**Hand-over after customer visit: tracked robot chassis**

The customer is an integrator. He puts inspection, cleaning and handling equipment on a bare battery-electric tracked chassis and fits each machine to one site. He wants the base ready to drive by radio. He will take about 50 a year, to order.

**Work**
- Payload 150 kg, on his own base frame, bolted to the top.
- 24 V, 800 W of drive power, one hour's driving on a charge.
- At least 0.5 m/s. Climbs a 15 degree ramp fully loaded and stays there with the power off.
- Turns on the spot, loaded, on concrete.
- Passes over thresholds and hoses 30 mm high.

**Size**
- At most 1,000 mm long and 700 mm wide, for site gates and lifts.
- Payload face no more than 260 mm above the floor.
- At most 110 kg without payload, for his van's tail lift.

**What his payloads need**
- Harnesses arrive with their plugs on, up to 100 mm across, and must reach the inside of the chassis.
- 5 V, spare radio channels, and a stop button of his own that stops the drives. The chassis needs one too.
- Charging, switching off and taking up track slack, all with the payload in place.

**Surroundings**
- Concrete, gravel and grass, with mud and light rain.
- It travels between sites in a van without payload. Allow jolts of 3 g on what is carried inside.

**Our side**
We have sheet-metal work, welding, turning, milling, grinding and painting in house. Regular suppliers do castings, forgings, mouldings, extrusions, gears, springs, plating, rubber and circuit boards.

# The design

## Loads, from the floor up

I set a mass budget of 95 kg, so the laden machine is 245 kg, or 2,403 N. Rolling resistance is taken as a tenth of the weight.

- **Ramp:** 622 N of slope and 240 N of rolling. On a track circle of 165.7 mm that is 862 × 0.0829 / 2 = 36 N m a sprocket.
- **Turning on the spot:** about 41 N m at a friction of 0.6 and 57 at 0.9. These are estimates still to be tested.
- **Kerb edge:** the whole weight can stand on one wheel a side, 1,200 N each.
- **Peak pull:** I limit the sprocket to 85 N m, so a track pulls 85 / 0.08285 = 1,026 N. With the kerb load, the sprocket carries about 1,600 N.
- **Reversing:** the pull runs round the idler and loads it twice. With the kerb load that is about 2,400 N. The track's own pretension comes on top; it is still to be set by test and is left out here.

## Choices that fix the layout

| Question | Chosen | Alternative, and why it loses |
|---|---|---|
| Motor direction | Along the wall, on a right-angle reducer | In line with the sprocket: housing 35, motor 110 and brake 30 fill 175 of the 191 mm half-width. A 40:1 reducer won't fit in 16 mm. |
| Track on the ground | 432 mm, with the road wheels 3.8 mm below sprocket and idler | All 700 mm between sprocket and idler: scrub grows 1.6 times, and the turn rises from 41 to about 60 N m, above the rated 46. |
| Road wheels | Rigid axles | Sprung arms: a spring that gives 10 mm laden lets the deck move 6 mm between empty and full. At 0.65 m/s the ride doesn't need them. |
| Sprocket support | Own shaft in two bearings | On the reducer's output: 1,600 N at 59 mm or more would tip the reducer's bearings with 94 N m. |
| Hull | Welded steel | Aluminium saves mass that the 110 kg limit doesn't ask for. |

The battery sets the deck's height. Clearance 40, floor 3, tray 3, battery 150 and plugs 20 come to 216 mm, under a deck whose lower face is at 228. The tracks' top is at 200, so a payload may overhang them.

## A deck to build on

The deck is a flat 3 mm sheet on 6 mm rails, held by 27 M6 screws, 23 of them at a regular pitch round the edge. Longer screws can hold the payload's frame as well. Two folded channels cross the hull. With all 1,470 N in the middle of one, 1,470 × 382 / 4 = 140 N m on a section modulus of about 840 mm³ gives 170 MPa, below the 235 of the steel. They stand just clear of the battery, which lifts out between them.

A 176 mm opening takes the harnesses. The switch panel stands under its rear edge, so breaker and isolator are reached from above.

Left open, it would let rain in, and a metal lid would shield the radio's aerials, which end under it. An 8 mm polycarbonate lid therefore closes it, on four spacers 21 mm high. Two rings of closed-cell foam, 12 mm each, are squeezed into that gap, and cables up to 8 mm thick pass between them on any side. For a thicker one, up to 16 mm, a groove is cut in both rings. The plugs go through before the lid is fitted.

## From motor to track

A 400 W motor gives 1.27 N m at 3,000 rpm. Through 40:1 at 92% that is just over 46 N m at 75 rpm, or 0.65 m/s. The reducer is rated 90 N m, above the 85 peak. It can be driven backwards, so each motor has a 2 N m spring-applied brake. That holds 2 × 40 / 0.92 = 87 N m, where the ramp needs 26.

Thirteen track sections of 40 mm go round the sprocket. A steel tooth ring pushes the lugs, while an aluminium disc and cover carry the rubber. Eight M6 screws clamp disc and cover to the hub. At about 6 kN each and a friction of 0.15 on a 28 mm radius they hold 200 N m. The 21 M4 screws that hold the ring between them sit on wider circles and, at 2 kN each, hold more. The hub's key bears 6,800 N / (28 × 3 mm) = 81 MPa at peak.

## Wheels, and slack taken up from outside

Twelve acetal rollers straddle the lugs on sealed 6202 bearings. At the kerb load the axle's 13.9 mm shank sees 1,200 × 44 = 53 N m at the boss's face, or 200 MPa without any help from the clamped hexagon. The pull of its M12 nut, tightened to 40 N m, adds about 110. Together that is 310 MPa, so the bar must be cold-drawn C45 (about 410); normalised bar yields at about 305.

The idler's axle is a through bolt in a slotted wall. A nut on the front wall draws it forward and the idler's own nut clamps it. At 40 N m the M12 thread pulls about 16.7 kN, and two faces at 0.15 hold 5 kN against 2.05 kN of track pull. Bending at the wall's inner face is 2,400 × 59 = 142 N m, or 180 MPa in the 20 mm shank, plus 53 from the nut's pull. The slide goes 17 mm back to fit a track and 8 mm forward for 0.8% of growth.

## Pieces at fifty machines a year

Six hundred rollers a year are still turned work, and nothing here repays a mould or a casting pattern.

| Pieces | Material | Process, and what it asks |
|---|---|---|
| Tub, cross members | S235, 3 mm | Laser, bend, weld; one inside radius of 3 |
| Side walls | S355, 5 mm | Laser, weld; through features only |
| Front and rear rails; side rails | S235, 6 mm | Laser; sawn flat bar. Tapped after welding |
| Axle bosses | S235 | Turned, welded, then reamed |
| Deck, battery tray, strap, switch panel | S235, 3 mm | Laser, bends where needed, powder coat |
| Rollers, idlers | Acetal | Turned |
| Deck lid | Polycarbonate, 8 mm | Milled from sheet; must take the seal's tape, which acetal doesn't |
| Roller and idler axles | Cold-drawn C45 hexagon bar | Sawn, turned, zinc plated |
| Idler collars, spacers | S235 | Turned |
| Slide blocks | S235 flat bar | Sawn, milled |
| Tooth rings | S355, 25 mm | Laser, drilled and tapped |
| Sprocket discs; covers | 6061-T6 | Laser; turned |
| Hubs, bearing housings | C45 | Turned, drilled; hub keyways slotted |
| Drive shafts | 42CrMo4 | Turned, milled, ground |
| Electrics plate | 5052, 5 mm | Laser, left bare |
| Battery pad, lid seals; control board | Foam; FR4 | Cut from sheet; etched and assembled |

Tracks, motors, reducers, brakes, drivers, battery, switchgear and radio are bought.

## Current, signals and the stop loop

Power runs from the battery through a 60 A breaker, isolator and contactor to the drivers, first in 10 mm² and then in 6 mm² cable clipped along the right wall. Each motor has a phase and a Hall cable. The control board mixes two of the radio's six channels.

The stop button in the rear wall feeds the precharge, contactor coil and brakes, and gates the drivers' enable line. It therefore works without software. The loop also passes through a plug on the deck, where the payload's button replaces a link. The same plug brings out 5 V and two spare channels.

A payload may cover the deck opening, so charging and switching off don't depend on it. The charge socket sits in the front wall under a screwed cap. Its fuse joins on the breaker's battery side, so the battery charges even when the breaker has tripped. A sealed key switch beside the stop button cuts the control board's feed: the contactor opens, the brakes fall in and the drivers are dead.

## Building and servicing

1. Weld the hull, ream the bosses, tap the rails and paint.
2. Fit the roller axles, whose clamping nuts lie inside. Lower each complete drive unit in, push its nose through the wall and screw it from outside.
3. Fit sprockets, rollers and slides. Slide each track on with its idler, then close the sprocket with its cover.
4. Fit electrics, stop button, key switch, charge socket, switch panel and battery. Push in the battery plugs last, then fit the deck and its lid.

Both tension nuts and the sprocket cover are outside, so tracks and tooth rings are serviced with the deck on.

## Check against the brief

| Target | Verdict |
|---|---|
| 1,000 × 700 mm | Met: 896 × 600, and 904 long at full tension |
| Payload face at 260 mm | Met: 231, or 234 over the screw heads; the lid stands 31 above the face, and the deck plug 30 with its lead looping higher, so a payload must clear both |
| 110 kg | Met: the pieces come to about 98 kg, 3 over the budget, which adds just over 1% to the loads; to be weighed |
| 150 kg payload | Met for a frame standing on rails or channels. A single foot on the sheet between them is not covered; the largest open bay, at the rear, is about 300 × 340 mm |
| 24 V, 800 W; 0.5 m/s | Met: two 400 W motors; 0.65 m/s |
| One hour | 40 Ah / 37 A with brakes and contactor = 1.08 h at rated load, when new; keeping the hour with age takes a larger battery; to be tested |
| Ramp, and holding on it | Torque and holding met: 36 of 46 N m; 26 of 87. Staying upright in a stop isn't shown, even inside the limits below: from a guessed 0.8 m/s it lifts the centre of gravity up to 33 mm, and tipping takes 36 |
| Turning on the spot | To be tested. Rough concrete needs 57 N m, above the rated 46, so only short turns until the reducers go to about 50:1 (58 N m, 0.52 m/s) or the motors grow |
| 30 mm thresholds | Clearance met: 40 mm; climbing the edge fully loaded is to be tested |
| Harness plugs | Met: 176 mm opening |
| Drive by radio | Open: receiver and board are fitted, firmware and hand transmitter aren't in the design yet. Under a payload that covers the opening, the receiver plugs in on the deck |
| Stop button, 5 V, channels | Met by the rear button and the deck plug; the button, drawn in bare steel, must be red on yellow |
| Track slack with payload on | Met: 8 mm, by nuts outside |
| Charging and switching off with payload on | Met: charge socket in the front wall, key switch in the rear wall |
| Light rain | Not shown: the lid squeezes 24 mm of foam into 21, but gaps may stay beside the cables. The plain GX16 plug and socket on the deck must become a sealed type. What gets past the foam or the deck's joint leaves by the floor drains, under a raised board; how much that is remains to be tested |
| Gravel, grass, mud | To be tested; all wheel bearings are sealed |
| 3 g in the van | Battery tray met fore and aft, at about 17 MPa of 235; its strap must be worked out for sideways jolts; the rest to be tested |

Three more weak spots remain open. Changing the battery means taking off payload and deck; the customer must say whether that suits him. Both drives at peak draw 66 A, so a long hard turn can trip the 60 A breaker; its reset lies under the lid, and a payload that covers the opening has to come off for it. The reset must move to an outer wall, or the drivers' joint limit fall below 60 A. With only 432 mm of track on the ground, a load near either end can rock the machine onto its sprockets or idlers. On the ramp a tall load there can tip it right over, so I set limits for the integrator's frames: the payload's centre of gravity lies at most 500 mm above the floor, no more than 50 behind the hull's middle or 100 ahead of it, and no more than 50 to either side. His answer to them is still due. If they prove too tight for his equipment, sprockets and idlers must move apart, which costs a longer hull and track.

The worst corner is 500 high and 50 behind. By the pieces' masses, the chassis's own centre of gravity lies about 60 mm behind the middle and 120 high, which puts the laden machine's 54 behind and 353 high.

- **Standing on the ramp:** it bears 54 + 353 × tan 15° = 149 mm behind the middle, inside the road wheels' 216.
- **Starting uphill:** the control board's firmware, not in the design yet, must take half a second to full speed, and stop before it reverses. That 1.3 m/s² moves the point to 197 mm.
- **Stop button, rear end downhill:** I reckon with 0.8 m/s, a quarter over full speed. If all of it went into tipping, the centre of gravity would rise 0.8² / (2 × 9.81) = 33 mm. The sprockets stand 291 mm behind it, and the hull rocks to 16.7° before it rests on them. From there it must rise √(291² + 353²) − (353 × cos 16.7° + 291 × sin 16.7°) = 36 mm to go over. That margin rests on a guessed speed: before release, the speed downhill must be capped and measured, or the sprockets set further back.

design.py (build123d, millimetres) builds the pieces and their assembly, and ends with product, the parts list, where each made piece names the folder of its shop programs. Its other words: bodies: what moves as one, the first standing still; joins: how the copies of a body hold; joints: a tree, each at 0 in the pose drawn; stops: copies that meet at the end of a range; couples: gears, screws, belts and cables; rolls: how it runs on the floor; cables: drawn only; order: each copy with the way it comes from, and how far; show: about six seconds of the product at work; along: threaded on before the wire is fixed; carries: the load of its use; yearly: how many are made in a year; spec: the ratings, loads, sizes and flows of such a product; drives: what moves each axis; tools: tool points with their payload. Part 1 of 3:

FILE: design.py
"""Tracked robot chassis, 24 V, 800 W, for a payload of 150 kg. The idler end (+x) is the front."""

import math

from build123d import *


# Hull and deck
HULL_L, HULL_W, HEIGHT = 800, 392, 231
GROUND_CLEARANCE = 40
SHEET, BEND_R, WALL, RAIL_T = 3, 3, 5, 6
RIM_Z, FLOOR_Z = HEIGHT - SHEET, GROUND_CLEARANCE + SHEET
INNER_X, INNER_Y = HULL_L / 2 - SHEET, HULL_W / 2 - WALL
OPENING_D, OPENING_X = 176, 300
LID_D, LID_FRONT, LID_T, LID_GAP, LID_SEAL_T, LID_PITCH = 224, 99, 8, 21, 12, (120, 170)  # cables pass between its two seals
SCREW_X, SCREW_Y, SCREWS_ALONG, CORNER_SCREW_IN = 390, 185, 9, 30
DECK_SOCKET, SOCKET_D = (-365, 122), 16  # GX16 circular connector
STOP_Z, KEY_Y, SWITCH_D = 145, -45, 22  # stop button and key switch, 22 mm, in the rear wall
RAIL_W, GUSSET = 20, 48
CROSS_X, CROSS_W, CROSS_H, CROSS_NOTCH = (-57, 186), 44, 24, RAIL_T + 1
DRAIN_D, DRAINS = 8, [(x, y) for x in (-375, 0, 375) for y in (-175, 175)]  # in the floor
CLEAR = {3: 3.4, 4: 4.5, 6: 6.6, 8: 9}  # ISO 273 clearance holes, medium
WIDE_CLEAR = {6: 7, 10: 12}  # ISO 273 coarse, where a hole must meet the welded hull
CUT_PLAY = 0.3  # on the diameter of a laser-cut pilot hole
CLINCH_HOLE, CLINCH_STUD = {3: 4.2, 4: 5.4}, (4, 16)  # self-clinching standoffs and nuts, and studs
WELD_STUD_L, WELD_FLANGE_D, WELD_FLANGE_T, STUD_HOLE = 16, 7.5, 1, 8.5  # ISO 13918 PT M6

# Track and axes
TRACK_Y, TRACK_W, SECTIONS, TRACK_PITCH = 250, 100, 48, 40
CARCASS, TREAD_H = 6.7, 12
TRACK_T, CORD_DEPTH = CARCASS + TREAD_H, CARCASS / 2
SPROCKET_X, AXIS_Z, WHEEL_D = -345, 102, 159
PITCH_D = WHEEL_D + 2 * CORD_DEPTH
IDLER_X = SPROCKET_X + round((SECTIONS * TRACK_PITCH - math.pi * PITCH_D) / 2, 1)
RIB_BASE, RIB_TOP, BLOCK_L, BLOCK_W, BLOCK_PITCH, BLOCK_BAR_H = 9, 5, 16, 17, 27, 5
DIMPLE_D, DIMPLE_DEPTH = 4, 1.5
LUG_H, LUG_BASE, LUG_TIP, LUG_W, LUG_TIP_W, LUG_GAP = 18, 26, 7, 22, 15, 25
# The road wheels stand 3.8 below sprocket and idler, so that only the track under them scrubs in a turn.
ROLLER_D, ROAD_WHEELS, ROAD_PITCH, CARRIER_X = 80, 5, 108, -54
ROLLERS = [((k - ROAD_WHEELS // 2) * ROAD_PITCH, TRACK_T + ROLLER_D / 2) for k in range(ROAD_WHEELS)]
ROLLERS.append((CARRIER_X, AXIS_Z + (WHEEL_D - ROLLER_D) / 2))
SIDES = {"right": -1, "left": 1}

# Every piece on an axle has its Z along that axle, outboard from the middle of the track.
WALL_OUT, WALL_IN = HULL_W / 2 - TRACK_Y, INNER_Y - TRACK_Y
WHEEL_FACE, AXLE_END, GAP = 40, TRACK_W / 2, LUG_GAP / 2
LEAD_IN, WHEEL_CHAMFER, RELIEF_W, END_FLOAT = 0.5, 1.5, 3.15, 0.5
RELIEF_D = {10: 7.7, 12: 9.4}  # DIN 76 thread undercuts
WASHER = {6: (6.4, 18, 1.6), 8: (8.4, 16, 1.6), 10: (10.5, 20, 2), 12: (13, 24, 2.5)}  # ISO 7089; M6 to ISO 7093
B6202, B6004, B6205 = (15, 35, 11), (20, 42, 12), (25, 52, 15)  # bore, outside, width
PLASTIC_PRESS, STEEL_PRESS, TURNED_SLIP, SLIP = 0.2, 0.01, 0.03, 0.01  # bearing and hub fits on the diameter, but SLIP on the radius

# Rollers
DISH_D, DISH_DEPTH = 64, 5
ROLLER_NECK_D, ROLLER_BORE, SEAL_RELIEF_D = 32, 22, 30
ROLLER_BEARING = WHEEL_FACE - DISH_DEPTH
ROLLER_SEAT = ROLLER_BEARING - B6202[2]
ROLLER_SHOULDER = ROLLER_SEAT - 0.15  # lets the acetal grow without loading the balls
BOSS_D, BOSS_L, BOSS_SPIGOT_D, BOSS_BORE = 26, 10, 20, 14
AXLE_HEX, AXLE_HEX_L, AXLE_SHOULDER_D, AXLE_TAIL = 22, 6, 20, WALL_IN - 20

# Idler and tensioner
IDLER_HOLE = 30
IDLER_GROOVE_D = 116
IDLER_OUTER, IDLER_INNER, IDLER_CLIP_D, IDLER_CLIP_W = 25, -32, 44.5, 1.85  # bearing faces, DIN 472 groove
IDLER_WASHER = (13, 24, 8)  # DIN 7989, stiff enough to bridge the bearing's bore
COLLAR_D, COLLAR_L, IDLER_SHOULDER_D, IDLER_SHANK_D = 76, 6, 26, B6004[0]
SLIDE_BACK, SLIDE_FRONT, SLIDE_T, SLIDE_H, SLIDE_THREAD = 22, 30, 25, 50, 14
HEAD_FLATS, HEAD_L, HEAD_SLOT_W, HEAD_SLOT_DEPTH = 28, 10, 28.3, 4  # the axle's hexagon head, keyed in the block
TENSION_RANGE, SLOT_W = (-17, 8), 20.4  # back to fit a track, forward for one that has grown by 0.8%
HEAD_SEAT = WALL_IN - SLIDE_T + HEAD_SLOT_DEPTH
IDLER_TAIL = HEAD_SEAT - HEAD_L
STUD_Y, STUD_L, STUD_IN = INNER_Y - SLIDE_T / 2, 60, 12

# Sprocket
TEETH, TOOTH_SCREW_CIRCLE, HUB_SCREWS, HUB_CIRCLE = 13, 132, 4, 56
COVER_FACE, RECESS_FLOOR, RECESS_D = 36, 26, 90
TOOTH_D, TOOTH_CIRCLE, TOOTH_STEM, ROOT_D, ROOT_R, RING_THREAD = 14, 151, 11, 118, 3, 12
HUB_D, HUB_BOSS_D, HUB_BACK, HUB_FRONT, HUB_POCKET_D = 72, 40, -38, 1, 36
DISC_T, DISC_SCREWS, DISC_CIRCLE, COVER_PILOT_L = 10, 8, 100, 2
PILOT_PLAY = 0.08

# Drive shaft, bearing housing and geared motor
HOUSING_D, HOUSING_L, NOSE_D, NOSE_END, HOUSING_SHOULDER_D, HOUSING_CIRCLE = 96, 35, 62, -28, 46, 80
HOUSING_BACK = WALL_IN - HOUSING_L
DRIVE_OUTER, DRIVE_INNER = -41, -86  # bearing faces
HOUSING_CLIP_D, HOUSING_CLIP_W, SHAFT_CLIP_D, SHAFT_CLIP_W = 55, 2.15, 23.9, 1.3  # DIN 472 and DIN 471 grooves
SEAL_W, SEAL_FACE = 7, NOSE_END - 1  # DIN 3760, running on the hub's boss
HOUSING_THREAD, COUNTERBORE_D, COUNTERBORE_DEPTH, END_THREAD = 18, 11, 9, 26
HUB_KEY, GEAR_KEY, MOTOR_KEY = (8, 7, 36, 4), (6, 6, 56, 3.5), (5, 5, 20, 3)  # DIN 6885 width, height, length, depth
RATIO, INPUT_OFFSET, GEAR_HALF, GEAR_TOP, GEAR_W, GEAR_INPUT = 40, 35, 50, 70, 78, 100  # helical-hypoid reducer
GEAR_BORE, GEAR_SPIGOT_D, GEAR_SPIGOT_L, GEAR_CIRCLE = 20, 60, 2.5, 75  # its output face
GEAR_MID = HOUSING_BACK - GEAR_W / 2
SHAFT_TAIL, SHAFT_STEP, SHAFT_COLLAR_D, SHAFT_END = -170, -90, 32, HUB_FRONT - END_FLOAT
HUB_KEY_MID = (HUB_BACK + SHAFT_END) / 2
MOTOR_SQUARE, MOTOR_L, MOTOR_FLANGE, MOTOR_SPIGOT_D, MOTOR_CIRCLE, MOTOR_SHAFT_D = 80, 110, 10, 70, 90, 14
BRAKE_D, BRAKE_L, BRAKE_CIRCLE, TAIL_D = 72, 30, 62, 10
MOTOR_X, MOTOR_Y, MOTOR_Z = SPROCKET_X + GEAR_INPUT, TRACK_Y + GEAR_MID, AXIS_Z + INPUT_OFFSET
PHASE_OUTLET, HALL_OUTLET, BRAKE_OUTLET, OUTLET_R = 72, 97, MOTOR_L + 20, 44  # from the motor's flange

# Battery and electrics
BATTERY_X, BATTERY_L, BATTERY_W, BATTERY_H = 60, 170, 260, 150
POLE_X, PLUS_Y, MINUS_Y, BATTERY_PLUG, PLUG_NOSE = 58, 45, 15, (26, 22, 20), (16, 14, 18)  # on the battery's top
PLUG_SQUEEZE = 0.04
GRIP_X, GRIP = 58, (24, 80, 25)  # finger pockets in the battery's top
TRAY_W, TRAY_H, STRAP_W, PAD_T, PAD_SQUEEZE, BATTERY_PLAY = 320, 28, 60, 8, 2.5, 1.5
TRAY_STUDS = [(x, y) for x in (-17, 17) for y in (-150, 150)]
PANEL_X, PANEL_W, PANEL_H, PANEL_FOOT = 215, 260, 135, 45
PANEL_STUDS = [(30, -110), (30, 110)]
STUD_Z, STUD_PITCH, POWER_H, STUD_BOSS_H, STUD_H = 125, 24, 34, 4, 13  # the row of M6 power studs behind the panel
BREAKER_AT, ISOLATOR_AT, CONTACTOR_AT, RESISTOR_AT = (86, STUD_Z), (10, STUD_Z), (-66, 115), (-112, STUD_Z)  # y, z
CHARGE_AT, RECEIVER_AT = (110, 184), (0, 163)  # y, z; the charge socket sits in the front wall
SMALL_FUSES, HOLDER_D, HOLDER_L, HOLDER_TAB = {"charge": (38, 160), "control": (-38, 160)}, 12, 34, 24  # y, z; 5 x 20 panel holders
EAR_T, EAR_PITCH, RESISTOR_PITCH, TAG_PITCH, TAG_H = 4, 70, 42, 20, 20
RING_LUG_T, RING_LUG_L, RING_LUG_AXIS, TERMINAL_WASHER = 1.5, 24, 3, (6.4, 12, 1.6)
PLATE_X, PLATE_L, PLATE_W, PLATE_T = -228, 294, 142, 5
PLATE_STUDS = [(-49, 35), (134, -35), (134, 35)]  # three are enough for 1.6 kg
DRIVER_X, DRIVER_Y, DRIVER_L, DRIVER_W, DRIVER_H, DRIVER_HOLES = 41, 35.5, 150, 70, 36, (138, 56)  # on the plate
DRIVER_POLE_PITCH, DRIVER_POLE_Z, DRIVER_CONTROL, PLUG_H = 16, 20, -50, 14
BOARD_X, BOARD_L, BOARD_W, BOARD_T, BOARD_R, BOARD_POST = -104, 80, 116, 1.6, 3, 25  # on the plate
BOARD_HOLE_D, BOARD_HOLES = 3.2, [(x, y) for x in (-35, 35) for y in (-53, 53)] + [(-30, 0), (20, 0)]
BOARD_SOCKETS = {
    "right driver": (33, -DRIVER_Y), "supply": (33, -15), "coil": (33, 0), "receiver": (33, 15), "left driver": (33, DRIVER_Y),
    "right brake": (-33, -21), "key": (-14, KEY_Y), "stop": (-14, 0), "left brake": (-33, 21), "deck": (-33, 37.5),
}
CLIP_X, CLIP_Z, CLIP_BORE = (-20, 100), 100, 15

EDGE_SCREWS = [(SCREW_X * (2 * k / (SCREWS_ALONG - 1) - 1), y) for y in (-SCREW_Y, SCREW_Y) for k in range(1, SCREWS_ALONG - 1)]
END_SCREWS = [(x, s * y) for s in (-1, 1) for x, y in ((SCREW_X, SCREW_Y), (SCREW_X, SCREW_Y / 2), (SCREW_X - CORNER_SCREW_IN, SCREW_Y - CORNER_SCREW_IN))]
REAR_SCREWS = [(-x, y) for x, y in END_SCREWS] + [(-SCREW_X, 0)]
DECK_SCREWS = EDGE_SCREWS + END_SCREWS + REAR_SCREWS
RAIL_HOLES = [(x, y - INNER_Y + RAIL_W / 2) for x, y in EDGE_SCREWS if y > 0]
HOLD_DOWNS = [(at + x, y, height) for at, studs, height in (
    (BATTERY_X, TRAY_STUDS, 2 * SHEET), (PANEL_X, PANEL_STUDS, SHEET), (PLATE_X, PLATE_STUDS, PLATE_T)) for x, y in studs]
FLOOR_STUDS = [(x, y) for x, y, _ in HOLD_DOWNS]
ON_BASE = (Align.CENTER, Align.CENTER, Align.MIN)
UNDER_TOP = (Align.CENTER, Align.CENTER, Align.MAX)


def ring_of(circle_d, count, start=0):
    """Points evenly spaced on a circle."""
    angles = [math.radians(start + 360 * k / count) for k in range(count)]
    return [(circle_d / 2 * math.cos(a), circle_d / 2 * math.sin(a)) for a in angles]


def corners_of(length, width, x=0, y=0):
    """The four corners of a rectangle about x, y."""
    return [(x + i * length / 2, y + j * width / 2) for i in (-1, 1) for j in (-1, 1)]


LID_SCREWS = corners_of(*LID_PITCH, OPENING_X)
TOOTH_HOLES = ring_of(TOOTH_SCREW_CIRCLE, TEETH)
DISC_HOLES = ring_of(DISC_CIRCLE, DISC_SCREWS)
HUB_HOLES = ring_of(HUB_CIRCLE, HUB_SCREWS, 45)
HOUSING_HOLES = ring_of(HOUSING_CIRCLE, 4)
GEAR_HOLES = ring_of(GEAR_CIRCLE, 4, 45)
MOTOR_HOLES = ring_of(MOTOR_CIRCLE, 4, 45)
BRAKE_HOLES = ring_of(BRAKE_CIRCLE, 3, 90)
DRIVER_STUDS = [p for s in SIDES.values() for p in corners_of(*DRIVER_HOLES, DRIVER_X, s * DRIVER_Y)]
BOARD_POSTS = [(BOARD_X + x, y) for x, y in BOARD_HOLES]
PANEL_NUTS = [(CONTACTOR_AT[0], CONTACTOR_AT[1] + s * EAR_PITCH / 2) for s in (-1, 1)]
RESISTOR_NUTS = [(RESISTOR_AT[0], RESISTOR_AT[1] + s * RESISTOR_PITCH / 2) for s in (-1, 1)]
PANEL_HOLES = [(ISOLATOR_AT, SWITCH_D + CUT_PLAY), *[(at, HOLDER_D + CUT_PLAY) for at in (BREAKER_AT, *SMALL_FUSES.values())],
               *[(at, CLINCH_HOLE[4]) for at in PANEL_NUTS], *[(at, CLINCH_HOLE[3]) for at in RESISTOR_NUTS]]
POWER_STUDS = [y + s * STUD_PITCH / 2 for y, _ in (BREAKER_AT, ISOLATOR_AT, CONTACTOR_AT) for s in (1, -1)]  # y, as the current runs


def stepped(start, *steps):
    """Half the section of a round body about Z: from start, each (diameter, end) in turn."""
    corners, z = [(0, start)], start
    for d, end in steps:
        corners += [(d / 2, z), (d / 2, end)]
        z = end
    with BuildSketch(Plane.XZ) as section:
        Polygon(*corners, (0, z), align=None)
    return section.sketch


def rims(body, *places):
    """The circular edges about Z at each (diameter, z)."""
    circles = [e for e in body.edges().filter_by(GeomType.CIRCLE) if math.hypot(e.arc_center.X, e.arc_center.Y) < 1e-4]
    return [e for e in circles if any(abs(2 * e.radius - d) < 1e-3 and abs(e.arc_center.Z - z) < 1e-3 for d, z in places)]


def folded(plane, *corners):
    """The section of bent sheet whose middle runs through the corners."""
    with BuildSketch(plane) as section:
        with BuildLine():
            FilletPolyline(*corners, radius=BEND_R + SHEET / 2)
        trace(line_width=SHEET)
    return section.sketch


def keyseat(key, shaft_d, middle):
    """A round-ended key's outline on the floor of its seat, on the +X side of a shaft along Z."""
    width, _, length, depth = key
    with BuildSketch(Plane((shaft_d / 2 - depth, 0, middle), x_dir=(0, 0, 1), z_dir=(1, 0, 0))) as outline:
        SlotOverall(length, width)
    return outline.sketch


def keyway_reach(key, shaft_d):
    """From the axis to the floor of a hub's DIN 6885 keyway."""
    _, height, _, depth = key
    return shaft_d / 2 - depth + height + 0.3


def keyed_bore(key, shaft_d, z):
    """A bore with its keyway toward +X."""
    with BuildSketch(Plane.XY.offset(z)) as outline:
        Circle(shaft_d / 2)
        Rectangle(keyway_reach(key, shaft_d), key[0], align=(Align.MIN, Align.CENTER))
    return outline.sketch


# ---------------------------------------------------------------- hull


def make_tub():
    """Floor and both end walls in one fold; its origin is the middle of the underside."""
    x, top = (HULL_L - SHEET) / 2, RIM_Z - GROUND_CLEARANCE
    with BuildPart() as tub:
        extrude(folded(Plane.XZ, (-x, top), (-x, SHEET / 2), (x, SHEET / 2), (x, top)), amount=INNER_Y, both=True)
        with BuildSketch():
            with Locations(*DRAINS):
                Circle(DRAIN_D / 2)
        extrude(amount=SHEET, mode=Mode.SUBTRACT)
        with BuildSketch(Plane.YZ.offset(INNER_X)):
            with Locations(*[(s * STUD_Y, AXIS_Z - GROUND_CLEARANCE) for s in SIDES.values()]):
                Circle(WIDE_CLEAR[10] / 2)
            with Locations((CHARGE_AT[0], CHARGE_AT[1] - GROUND_CLEARANCE)):
                Circle((SOCKET_D + CUT_PLAY) / 2)
        extrude(amount=SHEET, mode=Mode.SUBTRACT)
        with BuildSketch(Plane.YZ.offset(-HULL_L / 2)):
            with Locations(*[(y, STOP_Z - GROUND_CLEARANCE) for y in (0, KEY_Y)]):
                Circle((SWITCH_D + CUT_PLAY) / 2)
        extrude(amount=SHEET, mode=Mode.SUBTRACT)
    return tub.part


def make_side_wall():
    """Lies flat; its Y is the height above the ground."""
    with BuildPart() as wall:
        with BuildSketch() as outline:
            with Locations((0, GROUND_CLEARANCE)):
                Rectangle(HULL_L, RIM_Z - GROUND_CLEARANCE, align=(Align.CENTER, Align.MIN))
            fillet(outline.vertices().group_by(Axis.Y)[0], BEND_R + SHEET)
            with Locations(*ROLLERS):
                Circle((BOSS_SPIGOT_D + CUT_PLAY) / 2, mode=Mode.SUBTRACT)
            with Locations((SPROCKET_X, AXIS_Z)):
                Circle((NOSE_D + CUT_PLAY) / 2, mode=Mode.SUBTRACT)
                with Locations(*HOUSING_HOLES):
                    Circle(CLEAR[8] / 2, mode=Mode.SUBTRACT)
            back, forward = TENSION_RANGE
            with Locations((IDLER_X + (back + forward) / 2, AXIS_Z)):
                SlotOverall(forward - back + IDLER_SHANK_D, SLOT_W, mode=Mode.SUBTRACT)
        extrude(amount=WALL)
    return wall.part


def make_side_rail():
    """Flat bar under the deck's long edge"""
    with BuildPart() as rail:
        Box(2 * (INNER_X - GUSSET), RAIL_W, RAIL_T, align=ON_BASE)
        with Locations(*[(x, y, RAIL_T) for x, y in RAIL_HOLES]):
            Hole(6 / 2)
    return rail.part


def end_rail_outline(way):
    """A rail across the hull with a gusset in each corner, at the end that way (1 or -1) names."""
    x, y = INNER_X, INNER_Y
    half = [(x, y), (x - GUSSET, y), (x - GUSSET, y - GUSSET + 5), (x - GUSSET + 5, y - GUSSET), (x - RAIL_W, y - GUSSET)]
    corners = [(way * a, b) for a, b in half + [(a, -b) for a, b in reversed(half)]]
    with BuildSketch() as outline:
        Polygon(*corners[::way], align=None)
        fillet([v for v in outline.vertices() if abs(abs(v.X) - x + RAIL_W) < 1e-6], 5)
    return outline.sketch


def make_front_rail():
    """Cut back round the deck opening"""
    with BuildPart() as rail:
        extrude(end_rail_outline(1), amount=RAIL_T)
        with Locations((OPENING_X, 0, RAIL_T)):
            Hole(OPENING_D / 2 + 1)
        with Locations(*[(x, y, RAIL_T) for x, y in END_SCREWS]):
            Hole(6 / 2)
    return rail.part


def make_rear_rail():
    """Rail under the deck's rear edge"""
    with BuildPart() as rail:
        extrude(end_rail_outline(-1), amount=RAIL_T)
        with Locations(*[(x, y, RAIL_T) for x, y in REAR_SCREWS]):
            Hole(6 / 2)
    return rail.part


def make_cross_member():
    """Channel under the deck; its legs run on under the rails to the walls"""
    x = (CROSS_W - SHEET) / 2
    with BuildPart() as member:
        extrude(folded(Plane.XZ, (-x, -CROSS_H), (-x, -SHEET / 2), (x, -SHEET / 2), (x, -CROSS_H)), amount=INNER_Y, both=True)
        with Locations(*[(0, s * (INNER_Y - RAIL_W / 2)) for s in SIDES.values()]):
            Box(CROSS_W, RAIL_W, CROSS_NOTCH, align=UNDER_TOP, mode=Mode.SUBTRACT)
    return member.part


def make_axle_boss():
    """Welded through the wall"""
    face = WALL_OUT + BOSS_L
    with BuildPart() as boss:
        revolve(stepped(WALL_IN, (BOSS_SPIGOT_D, WALL_OUT), (BOSS_D, face)))
        revolve(stepped(WALL_IN, (BOSS_BORE, face)), mode=Mode.SUBTRACT)
        chamfer(rims(boss, (BOSS_SPIGOT_D, WALL_IN), (BOSS_D, face), (BOSS_BORE, face)), LEAD_IN)
    return boss.part


def make_deck():
    with BuildPart() as deck:
        with BuildSketch():
            RectangleRounded(HULL_L, HULL_W, 1)
            with Locations((OPENING_X, 0)):
                Circle(OPENING_D / 2, mode=Mode.SUBTRACT)
            with Locations(*DECK_SCREWS):
                Circle(WIDE_CLEAR[6] / 2, mode=Mode.SUBTRACT)
            with Locations(DECK_SOCKET):
                Circle((SOCKET_D + CUT_PLAY) / 2, mode=Mode.SUBTRACT)
            with Locations(*LID_SCREWS):
                Circle(CLINCH_HOLE[4] / 2, mode=Mode.SUBTRACT)
        extrude(amount=SHEET)
    return deck.part


def make_deck_lid():
    """Plastic, because the aerials end under it; cut straight in front, where the deck ends"""
    with BuildPart() as lid:
        with BuildSketch():
            Circle(LID_D / 2)
            with Locations((LID_FRONT, 0)):
                Rectangle(LID_D, LID_D, align=(Align.MIN, Align.CENTER), mode=Mode.SUBTRACT)
            with Locations(*corners_of(*LID_PITCH)):
                Circle(CLEAR[4] / 2, mode=Mode.SUBTRACT)
        extrude(amount=LID_T)
    return lid.part


def make_lid_seal():
    """Foam ring, one on the deck and one under the lid"""
    return ring(OPENING_D + 2, 2 * LID_FRONT, LID_SEAL_T)


def make_lid_spacer():
    return spacer(CLEAR[4], 8, LID_GAP)


# ---------------------------------------------------------------- track and rollers


# x, z and radius of the wheels that the track bends round, anticlockwise
TRACK_WHEELS = [(SPROCKET_X, AXIS_Z, WHEEL_D / 2), (*ROLLERS[0], ROLLER_D / 2), (*ROLLERS[ROAD_WHEELS - 1], ROLLER_D / 2), (IDLER_X, AXIS_Z, WHEEL_D / 2)]


def track_legs():
    """For each wheel: its centre and radius, the angle at which the track meets it, the wrap, and the straight run after it."""
    leaves, runs = [], []
    for (x, z, r), (next_x, next_z, next_r) in zip(TRACK_WHEELS, TRACK_WHEELS[1:] + TRACK_WHEELS[:1]):
        apart = math.hypot(next_x - x, next_z - z)
        leaves.append(math.degrees(math.atan2(next_z - z, next_x - x) - math.acos((r - next_r) / apart)))
        runs.append(math.sqrt(apart**2 - (r - next_r) ** 2))
    return [((x, z), r, leaves[k - 1], (leaves[k] - leaves[k - 1]) % 360, runs[k]) for k, (x, z, r) in enumerate(TRACK_WHEELS)]


def track_outline(depth):
    """All that lies inside the track's layer at that depth from its inner face."""
    with BuildSketch() as outline:
        with BuildLine():
            arcs = [ThreePointArc(*[Vector(centre) + Vector(r + depth, 0).rotate(Axis.Z, meets + wrap * k / 2) for k in range(3)])
                    for centre, r, meets, wrap, _ in track_legs()]
            for arc, following in zip(arcs, arcs[1:] + arcs[:1]):
                Line(arc @ 1, following @ 0)
        make_face()
    return outline.sketch


def along_track(sections):
    """A place on the inner face, so many sections along the cords from the rearmost point; Y points outward."""
    legs = [(centre, r, meets, math.radians(wrap) * (r + CORD_DEPTH), run) for centre, r, meets, wrap, run in track_legs()]
    left = (sections * TRACK_PITCH + math.pi * PITCH_D / 4) % sum(arc + run for *_, arc, run in legs)
    for centre, r, meets, arc, run in legs:
        if left <= arc + run:
            turn = meets + math.degrees(min(left, arc) / (r + CORD_DEPTH))
            return Pos(*centre) * Rot(0, 0, turn - 90) * Pos(-max(left - arc, 0), r)
        left -= arc + run


def make_track():
    """Endless rubber track, drawn flat: its Y is the height above the ground, and its width lies along Z."""
    with BuildPart() as rib:
        with BuildSketch(Plane.XZ.offset(-CARCASS + 1)):
            Rectangle(RIB_BASE, TRACK_W - 1)
        with BuildSketch(Plane.XZ.offset(-TRACK_T)):
            Rectangle(RIB_TOP, TRACK_W - 4)
        loft(ruled=True)
    with BuildPart() as blocks:
        with BuildSketch(Plane.XZ.offset(-CARCASS + 1)):
            Rectangle(BLOCK_L + 2, TRACK_W - 1)
        extrude(amount=-BLOCK_BAR_H - 1)
        with BuildSketch(Plane.XZ.offset(-CARCASS - BLOCK_BAR_H).reverse()):
            with GridLocations(0, BLOCK_PITCH, 1, 4):
                Rectangle(BLOCK_L, BLOCK_W)
        extrude(amount=TREAD_H - BLOCK_BAR_H, taper=18)
        with Locations(Plane.XZ.offset(-TRACK_T).reverse()), GridLocations(0, 3 * BLOCK_PITCH, 1, 2):
            Hole(DIMPLE_D / 2, DIMPLE_DEPTH)
    with BuildPart() as lug:
        with BuildSketch(Plane.XZ.offset(-1)):
            Rectangle(LUG_BASE, LUG_W)
        with BuildSketch(Plane.XZ.offset(LUG_H)):
            Rectangle(LUG_TIP, LUG_TIP_W)
        loft(ruled=True)
    with BuildPart() as track:
        extrude(track_outline(CARCASS), amount=TRACK_W / 2, both=True)
        extrude(track_outline(0), amount=TRACK_W / 2, both=True, mode=Mode.SUBTRACT)
        with Locations(*[along_track(k) for k in range(SECTIONS)]):
            add([rib.part, lug.part])
        with Locations(*[along_track(k + 0.5) for k in range(SECTIONS)]):
            add(blocks.part)
    return track.part


def make_roller():
    """Twin wheel that straddles the lugs: road wheel and carrier roller."""
    seat_d, relief = B6202[1] - PLASTIC_PRESS, ROLLER_SEAT - 1
    with BuildPart() as roller:
        revolve(stepped(-WHEEL_FACE, (ROLLER_D, -GAP), (ROLLER_NECK_D, GAP), (ROLLER_D, WHEEL_FACE)))
        revolve(stepped(-WHEEL_FACE, (DISH_D, -ROLLER_BEARING), (seat_d, -ROLLER_SHOULDER), (SEAL_RELIEF_D, -relief), (ROLLER_BORE, relief),
                        (SEAL_RELIEF_D, ROLLER_SHOULDER), (seat_d, ROLLER_BEARING), (DISH_D, WHEEL_FACE)), mode=Mode.SUBTRACT)
        for end in (-1, 1):
            chamfer(rims(roller, (ROLLER_D, end * WHEEL_FACE), (ROLLER_D, end * GAP)), WHEEL_CHAMFER)
            chamfer(rims(roller, (DISH_D, end * WHEEL_FACE)), 3)
            chamfer(rims(roller, (seat_d, end * ROLLER_BEARING)), LEAD_IN)
    return roller.part


def make_roller_axle():
    """Stub axle from hexagon bar: M12 inside the hull, M10 outside."""
    boss, step, end = WALL_OUT + BOSS_L, WALL_IN + END_FLOAT, ROLLER_BEARING - END_FLOAT
    shank_d, journal_d = BOSS_BORE - PILOT_PLAY, B6202[0] - TURNED_SLIP
    with BuildPart() as axle:
        revolve(stepped(AXLE_TAIL, (12, step - RELIEF_W), (RELIEF_D[12], step), (shank_d, boss), (AXLE_SHOULDER_D, -ROLLER_BEARING),
                        (journal_d, end), (RELIEF_D[10], end + RELIEF_W), (10, AXLE_END)))
        with BuildSketch(Plane.XY.offset(boss)):
            RegularPolygon(AXLE_HEX / 2, 6, major_radius=False)
        extrude(amount=AXLE_HEX_L)
        chamfer(rims(axle, (12, AXLE_TAIL), (10, AXLE_END)), 1.2)
        chamfer(rims(axle, (shank_d, step), (journal_d, end)), LEAD_IN)
    return axle.part


def spacer(bore, outside, length):
    """A sleeve that is clamped between two inner rings."""
    with BuildPart() as sleeve:
        Cylinder(outside / 2, length, align=ON_BASE)
        Cylinder(bore / 2, length, align=ON_BASE, mode=Mode.SUBTRACT)
        chamfer(sleeve.edges().filter_by(GeomType.CIRCLE), 0.3)
    return sleeve.part


ROLLER_SPACER = (16, 20, 2 * ROLLER_SEAT)  # bore, outside, length
IDLER_SPACER = (21, 25, IDLER_OUTER - IDLER_INNER - 2 * B6004[2])
DRIVE_SPACER = (26, 32, DRIVE_OUTER - DRIVE_INNER - 2 * B6205[2])


def make_roller_spacer():
    return spacer(*ROLLER_SPACER)


def make_idler_spacer():
    return spacer(*IDLER_SPACER)


def make_drive_spacer():
    return spacer(*DRIVE_SPACER)


# ---------------------------------------------------------------- idler and tensioner


def make_idler():
    """Plain outside: both bearings go in from the hull's side."""
    seat_d, groove = B6004[1] - PLASTIC_PRESS, IDLER_INNER - IDLER_CLIP_W
    with BuildPart() as idler:
        revolve(stepped(-WHEEL_FACE, (WHEEL_D, -GAP), (IDLER_GROOVE_D, GAP), (WHEEL_D, WHEEL_FACE)))
        revolve(stepped(-WHEEL_FACE, (seat_d, groove), (IDLER_CLIP_D, IDLER_INNER), (seat_d, IDLER_OUTER), (IDLER_HOLE, WHEEL_FACE)), mode=Mode.SUBTRACT)
        chamfer(rims(idler, *[(WHEEL_D, z) for z in (-WHEEL_FACE, -GAP, GAP, WHEEL_FACE)]), WHEEL_CHAMFER)
        chamfer(rims(idler, (seat_d, -WHEEL_FACE), (IDLER_HOLE, WHEEL_FACE)), 1)
    return idler.part


def make_idler_axle():
    """Through bolt from hexagon bar. Its one outside nut clamps block, wall, collar and bearings together."""
    end, journal_d = IDLER_OUTER - END_FLOAT, IDLER_SHANK_D - TURNED_SLIP
    with BuildPart() as axle:
        revolve(stepped(HEAD_SEAT, (journal_d, end), (RELIEF_D[12], end + RELIEF_W), (12, AXLE_END)))
        chamfer(rims(axle, (12, AXLE_END)), 1.2)
        chamfer(rims(axle, (journal_d, end)), LEAD_IN)
        with BuildSketch(Plane.XY.offset(IDLER_TAIL)):
            RegularPolygon(HEAD_FLATS / 2, 6, major_radius=False)
        extrude(amount=HEAD_L)
    return axle.part


def make_idler_collar():
    """Stands between wall and bearing; its flange shuts the slot over the whole travel"""
    flange, bore = WALL_OUT + COLLAR_L, IDLER_SHANK_D + PILOT_PLAY
    with BuildPart() as collar:
        revolve(stepped(WALL_OUT, (COLLAR_D, flange), (IDLER_SHOULDER_D, IDLER_INNER)))
        Hole(bore / 2)
        chamfer(rims(collar, (COLLAR_D, WALL_OUT), (COLLAR_D, flange), (bore, WALL_OUT)), LEAD_IN)
        chamfer(rims(collar, (IDLER_SHOULDER_D, IDLER_INNER)), 0.3)
    return collar.part


def make_slide_block():
    """Carries the idler axle inside the wall and keeps its head from turning; the draw stud screws into its front"""
    with BuildPart() as block:
        with Locations(((SLIDE_FRONT - SLIDE_BACK) / 2, 0)):
            Box(SLIDE_BACK + SLIDE_FRONT, SLIDE_H, SLIDE_T)
        with Locations((0, 0, -SLIDE_T / 2)):
            Box(HEAD_SLOT_W, SLIDE_H, HEAD_SLOT_DEPTH, align=ON_BASE, mode=Mode.SUBTRACT)
        Hole(IDLER_SHANK_D / 2)
        chamfer(block.edges().filter_by(GeomType.CIRCLE), LEAD_IN)
        with Locations(Plane.YZ.offset(SLIDE_FRONT)):
            Hole(10 / 2, SLIDE_THREAD)
            Hole(8.5 / 2, SLIDE_FRONT)
    return block.part


# ---------------------------------------------------------------- sprocket and drive


def sprocket_outline():
    """Round heads that bear on the lugs at their roots."""
    with BuildSketch() as outline:
        Circle(ROOT_D / 2)
        with PolarLocations(TOOTH_CIRCLE / 2, TEETH):
            Circle(TOOTH_D / 2)
            Rectangle(TOOTH_CIRCLE / 2, TOOTH_STEM, align=(Align.MAX, Align.CENTER))
        Circle(WHEEL_D / 2, mode=Mode.INTERSECT)
        fillet([v for v in outline.vertices() if math.hypot(v.X, v.Y) < TOOTH_CIRCLE / 2], ROOT_R)
        Circle((HUB_D + CUT_PLAY) / 2, mode=Mode.SUBTRACT)
    return outline.sketch


def make_sprocket():
    """Steel tooth ring on the hub's flange, screwed between disc and cover"""
    with BuildPart() as sprocket:
        extrude(sprocket_outline(), amount=GAP, both=True)
        for face, holes in ((Plane.XY, TOOTH_HOLES), (Plane.XY.reverse(), DISC_HOLES)):
            with Locations(face.offset(GAP)), Locations(*holes):
                Hole(4 / 2, RING_THREAD)
                Hole(3.3 / 2, RING_THREAD + 3)
    return sprocket.part


def disc_outline():
    with BuildSketch() as outline:
        Circle(WHEEL_D / 2)
        Circle((HUB_BOSS_D + CUT_PLAY) / 2, mode=Mode.SUBTRACT)
    return outline.sketch


def make_sprocket_disc():
    """Carries the track on the hull's side of the teeth"""
    with BuildPart() as disc:
        extrude(disc_outline(), amount=DISC_T)
        with Locations(*DISC_HOLES):
            Hole(CLEAR[4] / 2)
        with Locations(*HUB_HOLES):
            Hole(CLEAR[6] / 2)
    return disc.part


def make_sprocket_cover():
    """The outer disc: recessed and closed in the middle, with a pilot that enters the hub."""
    pilot_d, pilot = HUB_POCKET_D - PILOT_PLAY, GAP - COVER_PILOT_L
    with BuildPart() as cover:
        revolve(stepped(pilot, (pilot_d, GAP), (WHEEL_D, COVER_FACE)))
        revolve(stepped(RECESS_FLOOR, (RECESS_D, COVER_FACE)), mode=Mode.SUBTRACT)
        chamfer(rims(cover, (WHEEL_D, COVER_FACE), (RECESS_D, COVER_FACE)), WHEEL_CHAMFER)
        chamfer(rims(cover, (pilot_d, pilot)), LEAD_IN)
        with Locations(*TOOTH_HOLES):
            Hole(CLEAR[4] / 2)
        with Locations(*HUB_HOLES):
            Hole(CLEAR[6] / 2)
    return cover.part


def make_sprocket_hub():
    """Keyed to the shaft; its long boss reaches through the seal, and the end bolt lies in its pocket"""
    with BuildPart() as hub:
        revolve(stepped(HUB_BACK, (HUB_BOSS_D, -GAP), (HUB_D, GAP)))
        revolve(stepped(HUB_BACK, (B6205[0], HUB_FRONT), (HUB_POCKET_D, GAP)), mode=Mode.SUBTRACT)
        chamfer(rims(hub, (HUB_BOSS_D, HUB_BACK)), 1)
        chamfer(rims(hub, (B6205[0], HUB_BACK), (HUB_D, -GAP), (HUB_D, GAP), (HUB_POCKET_D, GAP)), LEAD_IN)
        extrude(keyed_bore(HUB_KEY, B6205[0], HUB_BACK), amount=HUB_FRONT - HUB_BACK, mode=Mode.SUBTRACT)
        with Locations(*HUB_HOLES):
            Hole(6 / 2)
    return hub.part


JOURNAL_D, HUB_SEAT_D, GEAR_SEAT_D = B6205[0] + STEEL_PRESS, B6205[0] - 2 * SLIP, GEAR_BORE - 2 * SLIP


def make_drive_shaft():
    """From the reducer through two bearings to the hub"""
    with BuildPart() as shaft:
        revolve(stepped(SHAFT_TAIL, (GEAR_SEAT_D, SHAFT_STEP), (JOURNAL_D, DRIVE_INNER - SHAFT_CLIP_W), (SHAFT_CLIP_D, DRIVE_INNER),
                        (JOURNAL_D, DRIVE_OUTER), (SHAFT_COLLAR_D, HUB_BACK), (HUB_SEAT_D, SHAFT_END)))
        chamfer(rims(shaft, (GEAR_SEAT_D, SHAFT_TAIL)), 1)
        chamfer(rims(shaft, (JOURNAL_D, SHAFT_STEP), (HUB_SEAT_D, SHAFT_END)), LEAD_IN)
        extrude(keyseat(GEAR_KEY, GEAR_BORE, GEAR_MID), amount=GEAR_KEY[1], mode=Mode.SUBTRACT)
        extrude(keyseat(HUB_KEY, B6205[0], HUB_KEY_MID), amount=HUB_KEY[1], mode=Mode.SUBTRACT)
        with Locations((0, 0, SHAFT_END)):
            Hole(10 / 2, END_THREAD)
            Hole(8.5 / 2, END_THREAD + 5)
    return shaft.part


def make_bearing_housing():
    """Its nose passes through the wall; the reducer bolts to its back"""
    nose_d, recess = NOSE_D - PILOT_PLAY, HOUSING_BACK + GEAR_SPIGOT_L + END_FLOAT
    with BuildPart() as housing:
        revolve(stepped(HOUSING_BACK, (HOUSING_D, WALL_IN), (nose_d, NOSE_END)))
        revolve(stepped(HOUSING_BACK, (GEAR_SPIGOT_D, recess), (HOUSING_SHOULDER_D, DRIVE_INNER), (B6205[1], DRIVE_OUTER),
                        (HOUSING_CLIP_D, DRIVE_OUTER + HOUSING_CLIP_W), (B6205[1], NOSE_END)), mode=Mode.SUBTRACT)
        chamfer(rims(housing, (HOUSING_D, HOUSING_BACK), (HOUSING_D, WALL_IN), (nose_d, NOSE_END), (B6205[1], NOSE_END)), 1)
        chamfer(rims(housing, (GEAR_SPIGOT_D, HOUSING_BACK)), LEAD_IN)
        with Locations(*[(x, y, WALL_IN) for x, y in HOUSING_HOLES]):
            Hole(8 / 2, HOUSING_THREAD)
            Hole(6.8 / 2, HOUSING_THREAD + 4)
        with Locations(*[(x, y, WALL_IN) for x, y in GEAR_HOLES]):
            Hole(COUNTERBORE_D / 2, COUNTERBORE_DEPTH)
            Hole(CLEAR[6] / 2, HOUSING_L)
    return housing.part


# The reducer's origin is the middle of its output axis, with X toward the motor and Z up.
OUTPUT_PLANE = Plane.XZ
INPUT_PLANE = Plane((GEAR_INPUT, 0, INPUT_OFFSET), x_dir=(0, 1, 0), z_dir=(1, 0, 0))
GEAR_THREAD, GEAR_WHEEL_D, PINION_L = 12, 80, 68.5


def make_reducer_case():
    """Bought; its middle shaft, teeth and bearings are not drawn"""
    with BuildPart() as case:
        with BuildSketch(OUTPUT_PLANE):
            with Locations((0, -GEAR_HALF)):
                RectangleRounded(2 * GEAR_HALF, GEAR_HALF + GEAR_TOP, 12, align=(Align.CENTER, Align.MIN))
        extrude(amount=GEAR_W / 2 - 2, both=True)
        with Locations(OUTPUT_PLANE):
            Cylinder(87 / 2, GEAR_W)
            Cylinder((GEAR_SPIGOT_D - PILOT_PLAY) / 2, GEAR_W + 2 * GEAR_SPIGOT_L)
        with BuildSketch(INPUT_PLANE):
            RectangleRounded(MOTOR_SQUARE, MOTOR_SQUARE, 6)
        extrude(amount=-GEAR_THREAD)
        with Locations(INPUT_PLANE):
            Cylinder(66 / 2, GEAR_INPUT, align=UNDER_TOP)
            with Locations(*MOTOR_HOLES):
                Hole(6 / 2, GEAR_THREAD)
        pinion_room = stepped(-PINION_L - 0.1, (18.2, -45.1), (25.2, -30.1), (32.2, -19.9), (25.2, -4), (MOTOR_SPIGOT_D, 0))
        revolve(INPUT_PLANE.location * pinion_room, Axis(INPUT_PLANE.origin, INPUT_PLANE.z_dir), mode=Mode.SUBTRACT)
        with Locations(OUTPUT_PLANE):
            Hole(30.2 / 2)
            Cylinder(GEAR_WHEEL_D / 2 + 2, 20.2, mode=Mode.SUBTRACT)
        for face in (OUTPUT_PLANE, OUTPUT_PLANE.reverse()):
            with Locations(face.offset(GEAR_W / 2)), Locations(*GEAR_HOLES):
                Hole(6 / 2, GEAR_THREAD)
    return case.part


def make_output_gear():
    """The reducer's hollow output shaft with its wheel, along Z"""
    half = GEAR_W / 2 + GEAR_SPIGOT_L
    with BuildPart() as wheel:
        revolve(stepped(-half, (30, -10), (GEAR_WHEEL_D, 10), (30, half)))
        extrude(keyed_bore(GEAR_KEY, GEAR_BORE, -half), amount=2 * half, mode=Mode.SUBTRACT)
    return wheel.part


def make_input_pinion():
    """The reducer's hollow input shaft, along Z from the motor's flange"""
    with BuildPart() as pinion:
        revolve(stepped(-PINION_L, (18, -45), (25, -30), (32, -20), (25, -4)))
        extrude(keyed_bore(MOTOR_KEY, MOTOR_SHAFT_D, -32), amount=32, mode=Mode.SUBTRACT)
    return pinion.part


def make_motor_stator():
    """Case with winding and Hall sensors; Z runs from the flange to the tail, and the leads leave toward +X"""
    with BuildPart() as stator:
        with BuildSketch():
            RectangleRounded(MOTOR_SQUARE, MOTOR_SQUARE, 6)
        extrude(amount=MOTOR_L)
        with BuildSketch(Plane.XY.offset(MOTOR_FLANGE)):
            with Locations(*corners_of(MOTOR_SQUARE, MOTOR_SQUARE)):
                RectangleRounded(29, 29, 6)
        extrude(amount=MOTOR_L, mode=Mode.SUBTRACT)
        Cylinder((MOTOR_SPIGOT_D - PILOT_PLAY) / 2, 3, align=UNDER_TOP)
        for z, d in ((PHASE_OUTLET, 16), (HALL_OUTLET, 11)):
            with Locations(Plane((0, 0, z), z_dir=(1, 0, 0))):
                Cylinder(d / 2, OUTLET_R, align=ON_BASE)
        revolve(stepped(-3, (15.1, 19.9), (43, 90.1), (TAIL_D + 0.1, MOTOR_L)), mode=Mode.SUBTRACT)
        with Locations(*[(x, y, MOTOR_FLANGE) for x, y in MOTOR_HOLES]):
            Hole(CLEAR[6] / 2, MOTOR_FLANGE)
        with Locations(*[(x, y, MOTOR_L) for x, y in BRAKE_HOLES]):
            Hole(4 / 2, GEAR_THREAD)
    return stator.part


def make_motor_rotor():
    """Magnets on a keyed shaft, with a flat on the tail for the brake"""
    with BuildPart() as rotor:
        revolve(stepped(-30, (MOTOR_SHAFT_D - 2 * SLIP, -3), (15, 20), (42, 90), (TAIL_D, MOTOR_L + 14)))
        extrude(keyseat(MOTOR_KEY, MOTOR_SHAFT_D, -17), amount=MOTOR_KEY[1])
        with Locations((TAIL_D / 2, 0, MOTOR_L + 1)):
            Box(2, TAIL_D, BRAKE_L, align=ON_BASE, mode=Mode.SUBTRACT)
    return rotor.part


def make_brake_body():
    """Coil, springs and armature, in the motor's frame"""
    with BuildPart() as body:
        revolve(stepped(MOTOR_L, (BRAKE_D, MOTOR_L + BRAKE_L)))
        with Locations(Plane((0, 0, BRAKE_OUTLET), z_dir=(1, 0, 0))):
            Cylinder(4, OUTLET_R, align=ON_BASE)
        revolve(stepped(MOTOR_L, (20.2, MOTOR_L + 2.9), (51, MOTOR_L + 8.1), (20.2, MOTOR_L + 15)), mode=Mode.SUBTRACT)
        with Locations(*[(x, y, MOTOR_L + BRAKE_L) for x, y in BRAKE_HOLES]):
            Hole(CLEAR[4] / 2, BRAKE_L)
    return body.part


def make_brake_disc():
    """Friction disc on its hub"""
    with BuildPart() as disc:
        revolve(stepped(MOTOR_L + 2, (20, MOTOR_L + 3), (50, MOTOR_L + 8), (20, MOTOR_L + 13)))
        with BuildSketch(Plane.XY.offset(MOTOR_L)):
            Circle(TAIL_D / 2 + SLIP)
            with Locations((TAIL_D / 2 + SLIP, 0)):
                Rectangle(2, TAIL_D, mode=Mode.SUBTRACT)
        extrude(amount=BRAKE_L, mode=Mode.SUBTRACT)
    return disc.part


# ---------------------------------------------------------------- battery and electrics

STRAP_Y, STRAP_H = BATTERY_W / 2 + BATTERY_PLAY + SHEET / 2, BATTERY_H + PAD_T - PAD_SQUEEZE + SHEET
TRAY_X = BATTERY_L / 2 + BEND_R + SHEET / 2


def make_battery_tray():
    """Holds the battery fore and aft"""
    with BuildPart() as tray:
        extrude(folded(Plane.XZ, (-TRAY_X, TRAY_H), (-TRAY_X, SHEET / 2), (TRAY_X, SHEET / 2), (TRAY_X, TRAY_H)), amount=TRAY_W / 2, both=True)
        with Locations(*TRAY_STUDS):
            Hole(STUD_HOLE / 2)
    return tray.part


def make_battery_strap():
    """Holds the battery down and sideways"""
    half = [(TRAY_W / 2, SHEET / 2), (STRAP_Y, SHEET / 2), (STRAP_Y, STRAP_H - SHEET / 2)]
    with BuildPart() as strap:
        extrude(folded(Plane.YZ, *half, *[(-y, z) for y, z in reversed(half)]), amount=STRAP_W / 2, both=True)
        with Locations(*TRAY_STUDS):
            Hole(STUD_HOLE / 2)
    return strap.part


def make_battery_pad():
    """Firm foam strip, squeezed by a third under the strap"""
    with BuildPart() as pad:
        with BuildSketch():
            RectangleRounded(STRAP_W, BATTERY_W - 20, 5)
        extrude(amount=PAD_T)
    return pad.part


def make_switch_panel():
    """Stands behind the deck opening; its origin is under its rear face"""
    with BuildPart() as panel:
        extrude(folded(Plane.XZ, (PANEL_FOOT, SHEET / 2), (SHEET / 2, SHEET / 2), (SHEET / 2, PANEL_H)), amount=PANEL_W / 2, both=True)
        with Locations(*PANEL_STUDS):
            Hole(STUD_HOLE / 2)
        with BuildSketch(Plane.YZ.shift_origin((0, 0, -FLOOR_Z))):
            for at, d in PANEL_HOLES:
                with Locations(at):
                    Circle(d / 2)
        extrude(amount=SHEET, mode=Mode.SUBTRACT)
    return panel.part


def make_electrics_plate():
    """Carries the board, and lies flat on the floor in heat paste to pass the drivers' heat into the hull"""
    with BuildPart() as plate:
        with BuildSketch():
            RectangleRounded(PLATE_L, PLATE_W, 5)
            for holes, d in ((PLATE_STUDS, STUD_HOLE), (DRIVER_STUDS, CLINCH_STUD[0]), (BOARD_POSTS, CLINCH_HOLE[3])):
                with Locations(*holes):
                    Circle(d / 2, mode=Mode.SUBTRACT)
        extrude(amount=PLATE_T)
    return plate.part


def make_control_board():
    """Radio mixer with the outputs for precharge, contactor and brakes"""
    with BuildPart() as board:
        with BuildSketch():
            RectangleRounded(BOARD_L, BOARD_W, BOARD_R)
            with Locations(*BOARD_HOLES):
                Circle(BOARD_HOLE_D / 2, mode=Mode.SUBTRACT)
        extrude(amount=BOARD_T)
    return board.part


def make_battery():
    """Its top has the poles sunk in two keyed sockets, and two finger pockets to lift it by"""
    with BuildPart() as battery:
        Box(BATTERY_L, BATTERY_W, BATTERY_H, align=ON_BASE)
        fillet(battery.edges().filter_by(Axis.Z), 8)
        with Locations(*[(POLE_X, y, BATTERY_H) for y in (PLUS_Y, MINUS_Y)]):
            Box(*PLUG_NOSE, align=UNDER_TOP, mode=Mode.SUBTRACT)
        with Locations(*[(s * GRIP_X, -s * BATTERY_W / 4, BATTERY_H) for s in (-1, 1)]):
            Box(*GRIP, align=UNDER_TOP, mode=Mode.SUBTRACT)
    return battery.part


def make_battery_plug():
    """Shrouded plug for one pole, pushed in from above; its leads leave toward +X"""
    with BuildPart() as plug:
        Box(*BATTERY_PLUG, align=ON_BASE)
        Box(PLUG_NOSE[0] + PLUG_SQUEEZE, PLUG_NOSE[1] + PLUG_SQUEEZE, PLUG_NOSE[2], align=UNDER_TOP)
        chamfer(plug.faces().sort_by(Axis.Z)[0].edges(), 1)
    return plug.part


PHASE_PLUG, HALL_PLUG = (MOTOR_X + x - PLATE_X - DRIVER_X for x in (PHASE_OUTLET, HALL_OUTLET))

def make_motor_driver():
    """Finned case; keyed power plug in front, and others for phases, Hall sensors and control on top"""
    with BuildPart() as driver:
        Box(DRIVER_L, DRIVER_W, EAR_T, align=ON_BASE)
        Box(DRIVER_L - 26, DRIVER_W, DRIVER_H, align=ON_BASE)
        with Locations(*[(0, s * y, DRIVER_H) for s in (-1, 1) for y in (20, 25, 30)]):
            Box(DRIVER_L, 3, 6, align=UNDER_TOP, mode=Mode.SUBTRACT)
        with Locations((DRIVER_L / 2 - 13, 0, DRIVER_POLE_Z)):
            Box(20, 2 * DRIVER_POLE_PITCH, 16)
        for x, size in ((PHASE_PLUG, (14, 30)), (HALL_PLUG, (9, 20)), (DRIVER_CONTROL, (9, 20))):
            with Locations((x, 0, DRIVER_H)):
                Box(*size, PLUG_H, align=ON_BASE)
        with Locations(*corners_of(*DRIVER_HOLES)):
            Hole(CLEAR[4] / 2)
    return driver.part


def power_studs(y=0):
    """Two M6 studs on their bosses, on the back of a case whose Z runs rearward from the panel."""
    with BuildPart() as studs:
        with Locations(*[(s * STUD_PITCH / 2, y, POWER_H) for s in (-1, 1)]):
            Cylinder(6, STUD_BOSS_H, align=ON_BASE)
            Cylinder(3, STUD_BOSS_H + STUD_H, align=ON_BASE)
    return studs.part


def eared(width, length, height, ear_pitch, screw):
    """A case on two screw ears along Y."""
    with BuildPart() as case:
        with BuildSketch():
            RectangleRounded(14, ear_pitch + 12, 3)
        extrude(amount=EAR_T)
        with BuildSketch():
            RectangleRounded(width, length, 5)
        extrude(amount=height)
        with GridLocations(0, ear_pitch, 1, 2):
            Hole(CLEAR[screw] / 2)
    return case.part


COIL_PLUG, CONTACTOR_STUDS = (15, 34, 18), STUD_Z - CONTACTOR_AT[1]


def make_main_breaker():
    """Body behind the panel, threaded neck and reset button in front"""
    with BuildPart() as breaker:
        with BuildSketch():
            RectangleRounded(44, 26, 3)
        extrude(amount=POWER_H)
        revolve(stepped(-18, (7, -12), (HOLDER_D, 0)))
        add(power_studs())
    return breaker.part


def make_precharge_resistor():
    """In an aluminium case, with two solder tags"""
    with BuildPart() as resistor:
        add(eared(16, 30, 14, RESISTOR_PITCH, 3))
        with GridLocations(0, TAG_PITCH, 1, 2):
            Cylinder(1.5, TAG_H, align=ON_BASE)
    return resistor.part


def make_ring_lug():
    """Crimp lug for an M6 stud, with its barrel toward -Y"""
    with BuildPart() as lug:
        with BuildSketch():
            Circle(6)
            Rectangle(7, RING_LUG_L, align=(Align.CENTER, Align.MAX))
            Circle(WASHER[6][0] / 2, mode=Mode.SUBTRACT)
        extrude(amount=RING_LUG_T)
        with BuildSketch(Plane.XZ.offset(RING_LUG_L)):
            with Locations((0, RING_LUG_AXIS)):
                Circle(5)
        extrude(amount=-RING_LUG_L / 2)
    return lug.part


def make_panel_fuse():
    """Screw cap in front of the panel, body and end tab behind it"""
    with BuildPart() as holder:
        revolve(stepped(-HOLDER_L, (3, 5 - HOLDER_L), (10, -12), (HOLDER_D, 0), (15, 2), (HOLDER_D, 10)))
    return holder.part


def make_contactor():
    """Two power studs, and the coil's keyed plug underneath"""
    with BuildPart() as contactor:
        add(eared(44, 56, POWER_H, EAR_PITCH, 4))
        add(power_studs(CONTACTOR_STUDS))
        with Locations((-COIL_PLUG[0], -COIL_PLUG[1], COIL_PLUG[2])):
            Box(10, 8, 8, align=(Align.CENTER, Align.MIN, Align.CENTER))
    return contactor.part


def make_isolator():
    """Battery switch: body behind the panel, threaded neck and key in front"""
    with BuildPart() as isolator:
        revolve(stepped(-16, (12, -12), (SWITCH_D, 0), (46, POWER_H)))
        with Locations((0, 0, -16)):
            Box(6, 20, 12, align=UNDER_TOP)
        add(power_studs())
    return isolator.part


STOP_L, STOP_H, SOCKET_L, DECK_PLUG_H = 38, 18, 14, 30


def make_stop_button():
    """Latching stainless mushroom button, fluted for the twist that frees it; the panel's face is at z = 0."""
    with BuildPart() as button:
        revolve(stepped(-STOP_L, (18, -20), (SWITCH_D, 0), (30, 5), (20, 8), (30, STOP_H)))
        fillet(rims(button, (30, STOP_H)), 3)
        chamfer(rims(button, (30, 5)), 1)
        with Locations((0, 0, 8)), PolarLocations(16.5, 6):
            Cylinder(3, STOP_H, align=ON_BASE, mode=Mode.SUBTRACT)
    return button.part


def make_key_switch():
    """Sealed key switch with its key in; the wall's face is at z = 0."""
    with BuildPart() as switch:
        revolve(stepped(-STOP_L, (18, -20), (SWITCH_D, 0), (29, 4), (20, 10)))
        with Locations((0, 0, 10)):
            Box(3, 18, 20, align=ON_BASE)
    return switch.part


def make_socket():
    """GX16 panel socket; the panel's face is at z = 0."""
    with BuildPart() as socket:
        revolve(stepped(-SOCKET_L, (11, -10), (SOCKET_D, 0), (19, 1.5), (SOCKET_D, 7)))
        with Locations((0, 0, 7)):
            Hole(6, 5)
    return socket.part


def make_socket_cap():
    """Screwed over the charge socket while nothing is plugged in"""
    with BuildPart() as cap:
        revolve(stepped(2, (19, 10)))
        revolve(stepped(2, (SOCKET_D, 7)), mode=Mode.SUBTRACT)
        chamfer(rims(cap, (19, 10)), 1)
    return cap.part


def make_deck_plug():
    """GX16 plug: ribbed coupling ring, shell, and cable clamp with its two screw heads."""
    with BuildPart() as plug:
        revolve(stepped(2, (19, 11), (15, 22), (11, DECK_PLUG_H)))
        revolve(stepped(2, (SOCKET_D, 7)), mode=Mode.SUBTRACT)
        chamfer(rims(plug, (19, 11), (15, 22)), 1)
        with Locations((0, 0, 3)), PolarLocations(9.6, 16):
            Cylinder(0.6, 6, align=ON_BASE, mode=Mode.SUBTRACT)
        with Locations((0, 0, DECK_PLUG_H - 3)):
            Box(5, 19, 5)
        with Locations(Plane.YZ.offset(2.5)), Locations((-7.5, DECK_PLUG_H - 3), (7.5, DECK_PLUG_H - 3)):
            Cylinder(1.8, 1.5, align=ON_BASE)
    return plug.part


RECEIVER_L, RECEIVER_W, RECEIVER_H = 47, 26, 15
AERIAL_X, AERIAL_L, AERIAL_SPLAY, AERIAL_LEAN = 15, 70, 35, 20


def make_receiver():
    """Its two aerials rise in a V and end in the deck opening, just under a load"""
    with BuildPart() as receiver:
        with BuildSketch():
            RectangleRounded(RECEIVER_L, RECEIVER_W, 2)
        extrude(amount=RECEIVER_H)
        for s in (-1, 1):
            with Locations(Pos(s * AERIAL_X, RECEIVER_W / 2 - 2, RECEIVER_H - 4) * Rot(0, 0, -s * AERIAL_SPLAY) * Rot(AERIAL_LEAN - 90, 0, 0)):
                Cylinder(1.5, AERIAL_L, align=ON_BASE)
    return receiver.part


def make_cable_clip():
    """Adhesive base with a loop"""
    with BuildPart() as clip:
        Box(25, 25, 2, align=ON_BASE)
        with Locations((0, 0, CLIP_BORE / 2 + 3)):
            Box(8, CLIP_BORE + 4, CLIP_BORE + 4)
            Box(8, CLIP_BORE, CLIP_BORE, mode=Mode.SUBTRACT)
    return clip.part
